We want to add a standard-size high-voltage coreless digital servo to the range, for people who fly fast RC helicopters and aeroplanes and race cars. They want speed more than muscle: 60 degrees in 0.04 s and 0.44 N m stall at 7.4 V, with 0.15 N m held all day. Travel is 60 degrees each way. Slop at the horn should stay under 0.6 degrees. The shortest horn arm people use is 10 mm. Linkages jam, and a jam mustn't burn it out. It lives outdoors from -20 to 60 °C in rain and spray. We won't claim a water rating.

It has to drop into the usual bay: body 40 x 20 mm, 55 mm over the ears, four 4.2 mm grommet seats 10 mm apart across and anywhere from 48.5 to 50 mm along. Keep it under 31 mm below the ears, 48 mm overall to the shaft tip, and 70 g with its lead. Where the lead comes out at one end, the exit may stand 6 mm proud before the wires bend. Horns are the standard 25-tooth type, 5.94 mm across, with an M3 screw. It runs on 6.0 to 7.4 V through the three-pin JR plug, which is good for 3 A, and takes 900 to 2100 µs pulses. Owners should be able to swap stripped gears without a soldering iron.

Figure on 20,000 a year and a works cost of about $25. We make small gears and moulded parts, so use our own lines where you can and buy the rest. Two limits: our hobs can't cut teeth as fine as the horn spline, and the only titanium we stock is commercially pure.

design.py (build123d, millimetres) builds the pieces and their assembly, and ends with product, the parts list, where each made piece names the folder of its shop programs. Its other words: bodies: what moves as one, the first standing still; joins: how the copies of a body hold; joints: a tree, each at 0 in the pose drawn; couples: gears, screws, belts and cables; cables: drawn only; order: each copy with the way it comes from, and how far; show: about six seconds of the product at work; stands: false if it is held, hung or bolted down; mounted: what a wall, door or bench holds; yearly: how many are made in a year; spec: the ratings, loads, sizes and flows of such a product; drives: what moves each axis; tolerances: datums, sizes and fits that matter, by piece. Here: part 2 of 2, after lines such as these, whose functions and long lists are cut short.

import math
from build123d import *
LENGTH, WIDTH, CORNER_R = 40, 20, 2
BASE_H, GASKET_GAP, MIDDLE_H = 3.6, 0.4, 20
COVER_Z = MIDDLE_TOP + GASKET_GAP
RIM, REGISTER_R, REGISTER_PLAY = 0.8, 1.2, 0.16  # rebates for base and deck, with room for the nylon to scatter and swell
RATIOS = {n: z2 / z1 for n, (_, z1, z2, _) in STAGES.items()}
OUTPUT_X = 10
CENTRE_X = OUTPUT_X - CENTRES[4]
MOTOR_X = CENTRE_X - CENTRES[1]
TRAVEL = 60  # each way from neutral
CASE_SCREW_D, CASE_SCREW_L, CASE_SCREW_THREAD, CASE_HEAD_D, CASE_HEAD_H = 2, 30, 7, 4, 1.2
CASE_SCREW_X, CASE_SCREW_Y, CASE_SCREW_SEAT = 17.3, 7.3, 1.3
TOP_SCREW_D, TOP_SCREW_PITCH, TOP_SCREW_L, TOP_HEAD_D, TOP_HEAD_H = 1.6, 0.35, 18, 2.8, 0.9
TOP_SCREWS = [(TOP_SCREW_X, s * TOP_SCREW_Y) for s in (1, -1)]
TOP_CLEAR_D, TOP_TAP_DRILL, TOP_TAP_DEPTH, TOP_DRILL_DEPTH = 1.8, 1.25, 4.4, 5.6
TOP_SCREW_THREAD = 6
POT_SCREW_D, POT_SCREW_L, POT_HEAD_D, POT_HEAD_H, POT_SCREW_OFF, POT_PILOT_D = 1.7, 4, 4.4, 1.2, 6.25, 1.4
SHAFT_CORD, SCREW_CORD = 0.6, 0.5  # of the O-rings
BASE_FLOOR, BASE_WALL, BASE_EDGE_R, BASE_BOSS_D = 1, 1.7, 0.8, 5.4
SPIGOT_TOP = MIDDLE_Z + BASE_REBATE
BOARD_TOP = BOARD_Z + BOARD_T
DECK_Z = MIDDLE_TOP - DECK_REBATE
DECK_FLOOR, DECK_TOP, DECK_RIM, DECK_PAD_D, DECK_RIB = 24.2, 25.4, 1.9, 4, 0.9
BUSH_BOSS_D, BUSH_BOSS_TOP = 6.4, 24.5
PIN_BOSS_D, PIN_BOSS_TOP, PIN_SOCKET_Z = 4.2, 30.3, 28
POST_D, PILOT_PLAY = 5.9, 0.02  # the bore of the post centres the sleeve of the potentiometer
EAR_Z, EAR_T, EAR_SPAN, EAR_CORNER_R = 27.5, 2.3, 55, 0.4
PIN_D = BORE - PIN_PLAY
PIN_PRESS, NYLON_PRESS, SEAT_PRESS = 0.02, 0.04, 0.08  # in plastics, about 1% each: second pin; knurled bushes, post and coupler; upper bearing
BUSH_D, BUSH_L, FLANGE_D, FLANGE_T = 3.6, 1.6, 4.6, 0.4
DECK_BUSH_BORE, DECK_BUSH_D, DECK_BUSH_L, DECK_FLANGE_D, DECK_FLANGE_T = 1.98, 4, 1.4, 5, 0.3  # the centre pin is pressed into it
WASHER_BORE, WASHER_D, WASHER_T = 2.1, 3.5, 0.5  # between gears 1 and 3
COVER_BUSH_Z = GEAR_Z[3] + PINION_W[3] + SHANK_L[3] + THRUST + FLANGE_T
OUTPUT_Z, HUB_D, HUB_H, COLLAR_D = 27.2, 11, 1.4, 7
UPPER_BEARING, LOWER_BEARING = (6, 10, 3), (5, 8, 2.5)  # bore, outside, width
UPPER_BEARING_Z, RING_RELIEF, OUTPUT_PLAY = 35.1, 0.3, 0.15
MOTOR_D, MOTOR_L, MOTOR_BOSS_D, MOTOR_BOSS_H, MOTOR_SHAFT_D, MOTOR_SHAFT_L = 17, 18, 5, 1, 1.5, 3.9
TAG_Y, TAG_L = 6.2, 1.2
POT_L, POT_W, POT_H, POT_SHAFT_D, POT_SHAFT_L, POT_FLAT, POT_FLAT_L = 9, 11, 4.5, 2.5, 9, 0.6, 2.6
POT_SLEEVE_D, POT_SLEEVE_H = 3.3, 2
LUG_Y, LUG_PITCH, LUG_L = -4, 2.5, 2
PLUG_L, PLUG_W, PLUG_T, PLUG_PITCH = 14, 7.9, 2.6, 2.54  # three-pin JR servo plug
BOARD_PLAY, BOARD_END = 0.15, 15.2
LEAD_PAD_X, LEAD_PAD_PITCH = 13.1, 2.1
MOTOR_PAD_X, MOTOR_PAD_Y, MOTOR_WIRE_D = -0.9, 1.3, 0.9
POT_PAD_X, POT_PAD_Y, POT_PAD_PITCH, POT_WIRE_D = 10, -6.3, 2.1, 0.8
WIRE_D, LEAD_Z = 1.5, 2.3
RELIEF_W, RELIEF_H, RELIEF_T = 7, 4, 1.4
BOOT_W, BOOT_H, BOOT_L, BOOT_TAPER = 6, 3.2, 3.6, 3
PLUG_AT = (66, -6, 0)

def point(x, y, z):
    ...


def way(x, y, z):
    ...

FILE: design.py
def lead_wire(k, colour):
    """From its pad through the strain relief to the plug; k is -1, 0 or 1 across the lead."""
    y, (px, py, pz) = k * WIRE_D, PLUG_AT
    return {"d": WIRE_D, "finish": colour, "through": [
        ["case", point(LEAD_PAD_X, k * LEAD_PAD_PITCH, BOARD_TOP + WIRE_D / 2), way(1, 0, 0.08)],
        ["case", point(BOARD_END, k * (LEAD_PAD_PITCH + WIRE_D) / 2, BOARD_TOP + WIRE_D / 2), way(1, -0.2 * k, -0.15)],
        ["case", point(LENGTH / 2 - BASE_WALL, y, LEAD_Z), way(1, 0, 0)],
        ["case", point(LENGTH / 2 + RELIEF_T + BOOT_L - 1, y, LEAD_Z), way(1, 0, 0)],
        ["case", point(27, y - 0.8, 1.7), way(0.9, -0.36, -0.25)],
        ["case", point(35.3, y - 3.2, -0.7), way(0.92, -0.22, -0.3)],
        ["case", point(47, y - 5.5, -20), way(0, 0, -1)],
        ["case", point(15, y + py, -50), way(-1, 0, 0)],
        ["case", [px - 15, py + y, 16], [0, 0, -1]],
        ["case", [px, py + k * PLUG_PITCH, pz + PLUG_T / 2], [1, 0, 0]]]}


def motor_wire(s, colour):
    """From a solder tag of the motor to its pad, with a loop in the sensor bay that lets the base swing open."""
    z, r = DECK_Z - MOTOR_L - 0.75, 3 * MOTOR_WIRE_D
    (up_x, up_y), (down_x, down_y), top = (2, 4.4), (6.2, 0.7), 10
    return {"d": MOTOR_WIRE_D, "finish": colour, "through": [
        ["case", point(MOTOR_X + 0.2, s * TAG_Y, z), way(1, 0, 0)],
        ["case", point(up_x - r, s * up_y, z), way(1, 0, 0)],
        ["case", point(up_x, s * up_y, z + r), way(0, 0, 1)],
        ["case", point(up_x, s * up_y, top), way(0, 0, 1)],
        ["case", point((up_x + down_x) / 2, s * (up_y + down_y) / 2, top + r), way(down_x - up_x, s * (down_y - up_y), 0)],
        ["case", point(down_x, s * down_y, top), way(0, 0, -1)],
        ["case", point(down_x, s * down_y, 3.6 + r), way(0, 0, -1)],
        ["case", point(down_x - r, s * down_y, 3.6), way(-1, 0, 0)],
        ["case", point(MOTOR_PAD_X, s * MOTOR_PAD_Y, BOARD_TOP + MOTOR_WIRE_D / 2), way(-1, 0, -0.2)]]}


def sensor_wire(k, colour):
    """From a lug of the potentiometer to its pad, with a like loop."""
    x, z, r = OUTPUT_X + k * POT_PAD_PITCH, DECK_Z - POT_H - LUG_L, 2.6
    return {"d": POT_WIRE_D, "finish": colour, "through": [
        ["case", point(OUTPUT_X + k * LUG_PITCH, LUG_Y, z), way(0, 0, -1)],
        ["case", point(x, LUG_Y + r, z - r), way(0, 1, 0)],
        ["case", point(x, 3, z - r), way(0, 1, 0)],
        ["case", point(x, 3 + r, z - 2 * r), way(0, 0, -1)],
        ["case", point(x, 3, z - 3 * r), way(0, -1, 0)],
        ["case", point(x, POT_PAD_Y + r, z - 3 * r), way(0, -1, 0)],
        ["case", point(x, POT_PAD_Y, z - 4 * r), way(0, 0, -1)],
        ["case", point(x, POT_PAD_Y, BOARD_TOP), way(0, 0, -1)]]}


def hinge(name, x, **more):
    return {"name": name, "type": "hinge", "on": "case", "moves": name, "at": point(x, 0, OUTPUT_Z), "axis": UP, **more}


def thread(male, d, pitch, start, end):
    return {"male": male, "d": d, "pitch": pitch, "from": list(start), "to": list(end)}


def put(*copies, coming, travel=25):
    return {"put": list(copies), "from": coming, "travel": travel}


UP, DOWN = way(0, 0, 1), way(0, 0, -1)
MOTOR = "coreless brushed DC motor 17 x 18, 7.4 V, 21500 rpm, stall 16 mN m at 4.8 A"
POT = "servo potentiometer 5 kOhm linear, 220 deg, 9 x 11, flatted shaft 2.5 in a sleeve"
MR106, MR85 = "ball bearing MR106ZZ 6 x 10 x 3", "ball bearing MR85ZZ 5 x 8 x 2.5"
NYLON = {"material": "PA6-GF30", "finish": "#1c1d1e plastic"}
GEAR_STEEL = {"material": "alloy steel 42CrMo4", "finish": "blackened steel"}
HARD_ANODISED = {"material": "aluminium 7075-T6", "finish": "#6b6a62 anodised aluminium"}

product = {
    "name": "High-voltage coreless digital servo, standard size",
    "yearly": 20000,
    "pieces": {
        "Gear cover": {"folder": "gear_cover", **NYLON},
        "Middle case": {"folder": "middle_case", "material": "aluminium 6063-T6", "finish": "#d2bd72 anodised aluminium",
                        "threads": [thread(False, TOP_SCREW_D, TOP_SCREW_PITCH, (x, y, DECK_Z), (x, y, DECK_Z - TOP_TAP_DEPTH)) for x, y in TOP_SCREWS]},
        "Base": {"folder": "base", **NYLON},
        "Gear deck": {"folder": "gear_deck", **NYLON},
        "Gasket": {"folder": "gasket", "material": "silicone", "finish": "#8e2a18 rubber"},
        "Strain relief": {"folder": "strain_relief", "material": "silicone", "finish": "black rubber"},
        "Label": {"folder": "label", "material": "PET", "finish": "#3a3a3c plastic"},
        "Control board": {"folder": "control_board", "material": "FR4"},
        "Foam pad": {"folder": "foam_pad", "material": "foam", "finish": "dark grey foam"},
        "Motor pinion": {"folder": "motor_pinion", "material": "brass C360", "finish": "brass"},
        "First wheel": {"folder": "first_wheel", **HARD_ANODISED},
        "Second wheel": {"folder": "second_wheel", **HARD_ANODISED},
        "Third wheel": {"folder": "third_wheel", **HARD_ANODISED},
        "First pinion": {"folder": "first_pinion", **GEAR_STEEL},
        "Second pinion": {"folder": "second_pinion", **GEAR_STEEL},
        "Third pinion": {"folder": "third_pinion", **GEAR_STEEL},
        # The spline is too fine to hob, so the gear is metal injection moulded
        "Output gear": {"folder": "output_gear", "material": "stainless steel 420", "finish": "stainless steel"},
        "Sensor coupler": {"folder": "sensor_coupler", "material": "acetal (POM)", "finish": "white plastic"},
        "Centre pin": {"folder": "centre_pin", "material": "bearing steel 100Cr6", "finish": "steel"},
        "Second pin": {"folder": "second_pin", "material": "bearing steel 100Cr6", "finish": "steel"},
        "Bush": {"folder": "bush", "material": "brass C360", "finish": "brass"},
        "Deck bush": {"folder": "deck_bush", "material": "brass C360", "finish": "brass"},
        "Thrust washer": {"bought": f"thrust washer {WASHER_BORE} x {WASHER_D} x {WASHER_T}, graphite-filled nylon", "material": "PA6", "finish": "black plastic"},
        "Stop pin": {"bought": "slotted spring pin ISO 8752 2 x 5", "material": "spring steel", "finish": "blackened steel"},
        "Motor": {"bought": MOTOR, "material": "steel", "finish": "zinc steel", "grams": 17.5},
        "Motor rotor": {"bought": MOTOR, "material": "copper", "finish": "copper", "grams": 2.8},
        "Potentiometer": {"bought": POT, "material": "PBT-GF30", "finish": "dark green plastic", "grams": 1.2},
        "Potentiometer shaft": {"bought": POT, "material": "brass", "finish": "brass", "grams": 0.5},
        "Upper bearing inner": {"bought": MR106, "material": "bearing steel 100Cr6", "finish": "steel", "grams": 0.3},
        "Upper bearing outer": {"bought": MR106, "material": "bearing steel 100Cr6", "finish": "steel", "grams": 0.45},
        "Lower bearing inner": {"bought": MR85, "material": "bearing steel 100Cr6", "finish": "steel", "grams": 0.15},
        "Lower bearing outer": {"bought": MR85, "material": "bearing steel 100Cr6", "finish": "steel", "grams": 0.25},
        "Shaft ring": {"bought": f"ORING {UPPER_BEARING[0]}x{SHAFT_CORD}"},
        "Screw ring": {"bought": f"ORING {CASE_SCREW_D}x{SCREW_CORD}"},
        "Case screw": {"bought": "thread-forming screw for plastics 2 x 30, pan head, cross recess", "material": "steel", "finish": "zinc steel",
                       "threads": [thread(True, CASE_SCREW_D, -0.6, (0, 0, CASE_SCREW_THREAD - CASE_SCREW_L), (0, 0, -CASE_SCREW_L))]},
        "Top screw": {"bought": "miniature pan head screw M1.6 x 18, cross recess, thread lock, sealing coat under the head",
                      "material": "steel", "finish": "blackened steel",
                      "threads": [thread(True, TOP_SCREW_D, TOP_SCREW_PITCH, (0, 0, TOP_SCREW_THREAD - TOP_SCREW_L), (0, 0, -TOP_SCREW_L))]},
        "Sensor screw": {"bought": "thread-forming screw for plastics 1.7 x 4, washer head, cross recess", "material": "steel", "finish": "zinc steel",
                         "threads": [thread(True, POT_SCREW_D, -0.5, (0, 0, 0), (0, 0, -POT_SCREW_L))]},
        "Plug": {"bought": "JR servo plug, 3 crimp contacts at 2.54, keyed", "material": "PBT-GF30", "finish": "black plastic", "grams": 0.6},
    },
    # One ring of each ball bearing is a slip fit in or on the output gear, and is counted as turning with it
    "bodies": {
        "case": ["Middle case-1"],
        "output": ["Output gear-1", "Stop pin-1", "Sensor coupler-1", "Potentiometer shaft-1", "Upper bearing inner-1", "Lower bearing outer-1"],
        "third gear": ["Third pinion-1", "Third wheel-1"],
        "second gear": ["Second pinion-1", "Second wheel-1"],
        "first gear": ["First pinion-1", "First wheel-1"],
        "rotor": ["Motor rotor-1", "Motor pinion-1"],
    },
    "joins": [
        ["Motor-1", "Middle case-1", "glue"], ["Foam pad-1", "Motor-1", "glue"], ["Label-1", "Gear cover-1", "glue"],
        ["Control board-1", "Base-1", "glue"],
        ["Motor pinion-1", "Motor rotor-1", "press"],
        *[[f"{n} wheel-1", f"{n} pinion-1", "press"] for n in ("First", "Second", "Third")],
        *[[copy, "Output gear-1", "press"] for copy in ("Stop pin-1", "Sensor coupler-1")],
        ["Centre pin-1", "Deck bush-1", "press"],
        *[[copy, "Gear deck-1", "press"] for copy in ("Deck bush-1", "Second pin-1", "Lower bearing inner-1")],
        *[[copy, "Gear cover-1", "press"] for copy in ("Bush-1", "Bush-2", "Upper bearing outer-1")],
    ],
    # The output's range is what the pulses command; the stop pin ends it at 72 deg, inside the potentiometer's 110.
    "joints": [
        hinge("output", OUTPUT_X, range=[-TRAVEL, TRAVEL]),
        hinge("third gear", CENTRE_X), hinge("second gear", MOTOR_X), hinge("first gear", CENTRE_X), hinge("rotor", MOTOR_X),
    ],
    "couples": [
        {"follows": "third gear", "drive": "output", "ratio": -RATIOS[4], "between": ["Third pinion-1", "Output gear-1"]},
        {"follows": "second gear", "drive": "third gear", "ratio": -RATIOS[3], "between": ["Second pinion-1", "Third wheel-1"]},
        {"follows": "first gear", "drive": "second gear", "ratio": -RATIOS[2], "between": ["First pinion-1", "Second wheel-1"]},
        {"follows": "rotor", "drive": "first gear", "ratio": -RATIOS[1], "between": ["Motor pinion-1", "First wheel-1"]},
    ],
    # 21,500 rpm through 84.4:1 is 60 deg in 0.039 s, before friction. A shunt and a comparator cut each drive pulse at 2.5 A, in a
    # stall and in a reversal, at 6 V as at 7.4: 2.5 A x 3.3 mN m/A x 84.4 x 0.65 = 0.45 N m. A thermistor lowers that limit as the
    # case warms (2 A at 60 C, 1.2 A at 100 C). The controller's DAC sets the limit: it is trimmed on each servo at the final test,
    # and after 0.6 s of stall the controller cuts the current back to 0.9 A. Rated torque takes 0.8 A and 1 W.
    "drives": [{"joint": "output", "by": ["Motor-1", "Motor rotor-1"], "rated": 0.15, "peak": 0.44, "speed": 1500, "brake": False}],
    # Supply: 6.0 to 7.4 V from the receiver on the red and brown wires, 2.5 A at most (the plug bears 3), to bridge and regulator.
    # 5 V, 20 mA: regulator U2, for the potentiometer and the controller U1, whose DAC is the reference of the current limit.
    # Motor: bridge Q1, Q2, Q4 and Q5 over the shunt R12, through the red and black wires. Potentiometer: ADC input of U1, through three wires.
    # C10 and C11 hold the idle high side off; at a reversal U1 waits 0.1 ms between a high side and the low side of its leg.
    # Command: 900 to 2100 us pulses on the orange wire, to the comparator input of U1. No brake, fan or stop button.
    "cables": [
        lead_wire(1, "#f59a1e plastic"), lead_wire(0, "#d8301a plastic"), lead_wire(-1, "#7a2c1a plastic"),
        motor_wire(1, "red plastic"), motor_wire(-1, "black plastic"),
        sensor_wire(-1, "red plastic"), sensor_wire(0, "white plastic"), sensor_wire(1, "black plastic"),
    ],
    "order": [
        {"put": ["Middle case-1"]},
        {"group": "motor", "steps": [{"put": ["Motor-1", "Motor rotor-1"]}, put("Motor pinion-1", coming=UP), put("Foam pad-1", coming=DOWN)]},
        # The motor is pushed against a gauge that is clamped in the deck's rebate, and cures there before any gear is fitted.
        put("@motor", coming=DOWN, travel=30),
        # Pressing a wheel on closes the pinion's bore by 0.004, so each compound gear is then reamed to size again and checked
        # for 0.01 of run-out. All pins, bores, thrust faces and teeth get lithium grease with PTFE as they are fitted.
        {"group": "first gear", "steps": [{"put": ["First wheel-1"]}, put("First pinion-1", coming=UP)]},
        {"group": "second gear", "steps": [{"put": ["Second wheel-1"]}, put("Second pinion-1", coming=UP)]},
        {"group": "third gear", "steps": [{"put": ["Third wheel-1"]}, put("Third pinion-1", coming=DOWN)]},
        {"group": "deck", "steps": [
            {"put": ["Gear deck-1"]}, put("Deck bush-1", "Second pin-1", coming=UP), put("Lower bearing inner-1", "Lower bearing outer-1", coming=UP),
            {"put": ["@first gear"], "path": [way(0, 0, 0.7), way(0, 25, 0)]}, put("Centre pin-1", coming=UP),
            put("Potentiometer-1", "Potentiometer shaft-1", coming=DOWN), put("Sensor screw-1", "Sensor screw-2", coming=DOWN)]},
        put("@deck", coming=UP),
        put("Thrust washer-1", coming=UP),
        put("@second gear", coming=UP),
        {"group": "output", "steps": [{"put": ["Output gear-1"]}, put("Stop pin-1", coming=UP), put("Sensor coupler-1", coming=DOWN)]},
        # The flat of the potentiometer's shaft and the stop pin both point to the lead end.
        put("@output", coming=UP),
        put("@third gear", coming=UP),
        put("Gasket-2", coming=UP),
        {"group": "cover", "steps": [
            {"put": ["Gear cover-1"]}, put("Bush-1", "Bush-2", "Shaft ring-1", coming=DOWN),
            put("Upper bearing inner-1", "Upper bearing outer-1", coming=DOWN)]},
        # Shaft ring and spline are greased before the cover goes on.
        put("@cover", coming=UP),
        # 0.03 N m: 95 N, 25 MPa under each head
        put("Top screw-1", "Top screw-2", coming=UP),
        # Silicone sealant beds the board on its ledge, covers the soldered joints and fixes the lead in the strain relief.
        {"group": "base", "steps": [{"put": ["Base-1"]}, put("Control board-1", "Strain relief-1", coming=UP), put("Gasket-1", coming=UP)]},
        put("@base", coming=DOWN),
        put(*[f"Screw ring-{n}" for n in (1, 2, 3, 4)], coming=DOWN),
        # 0.05 N m over the forming torque: 125 N, 20 MPa under each head; a gasket takes about 100 N in all
        put(*[f"Case screw-{n}" for n in (1, 2, 3, 4)], coming=DOWN, travel=35),
        put("Label-1", coming=UP),
        # The plug comes crimped on its lead, which is threaded and soldered, like the other wires, before the base closes
        put("Plug-1", coming=[0, 0, 1]),
    ],
    "show": [
        {"move": {"output": TRAVEL}, "seconds": 1.2}, {"move": {"output": -TRAVEL}, "seconds": 2},
        {"move": {"output": 20}, "seconds": 1.2}, {"move": {"output": -20}, "seconds": 0.8}, {"move": {"output": 0}, "seconds": 0.8},
    ],
    # The seats of deck and cover are bored in one set-up each, in nests that locate on the keys. Centres then stray by 0.02
    # at most, and the closest meshes bear 0.027 before the play of the pins. The squeeze of the gaskets hangs on the rebates.
    "tolerances": {
        "Gear deck": {"datums": [[CASE_SCREW_X - 1.5, CASE_SCREW_Y, DECK_TOP], [OUTPUT_X, (LOWER_BEARING[0] + NYLON_PRESS) / 2, OUTPUT_Z + 1]], "features": [
            *[{"at": [x, 0, z], "d": d, "position": 0.02} for x, z, d in (
                (CENTRE_X, DECK_Z + 0.7, DECK_BUSH_D), (MOTOR_X, PIN_SOCKET_Z + 1, PIN_D - PIN_PRESS), (OUTPUT_X, DECK_Z + 1, POT_SLEEVE_D + PILOT_PLAY))],
            {"at": [MOTOR_X - MOTOR_BOSS_D / 2, 0, DECK_Z + 0.6], "position": 0.13},
            {"at": [0, 5, DECK_Z], "place": 0.07}, {"at": [CENTRE_X, DECK_FLANGE_D / 2, BUSH_BOSS_TOP], "place": 0.07},
            {"at": [MOTOR_X, PIN_BOSS_D / 3, PIN_BOSS_TOP], "place": 0.07}, {"at": [OUTPUT_X, POST_D / 2 - 0.2, OUTPUT_Z], "place": 0.07}]},
        "Gear cover": {"datums": [[0, WIDTH / 2 - 1.15, DECK_TOP], [OUTPUT_X, 0, UPPER_BEARING_Z + 1]], "features": [
            *[{"at": [x, 0, COVER_BUSH_Z + 1], "d": BUSH_D, "position": 0.02} for x in (CENTRE_X, MOTOR_X)],
            *[{"at": [x, FLANGE_D / 2, COVER_BUSH_Z], "place": 0.08} for x in (CENTRE_X, MOTOR_X)],
            {"at": [0, WIDTH / 2 - RIM / 2, COVER_Z], "place": 0.06}]},
        "Base": {"datums": [[0, WIDTH / 2 - 1.45, SPIGOT_TOP]], "features": [{"at": [0, WIDTH / 2 - RIM / 2, BASE_H], "place": 0.06}]},
    },
    "stands": False,
    "mounted": ["Gear cover-1"],
    "spec": {
        "grams": 63, "volts": 7.4, "celsius": [-20, 60], "size": [None, WIDTH, EAR_SPAN], "mates": [["Output gear-1", "M3"]],
        "loads": [{"joint": "output", "newton_metres": 0.44}],
    },
}
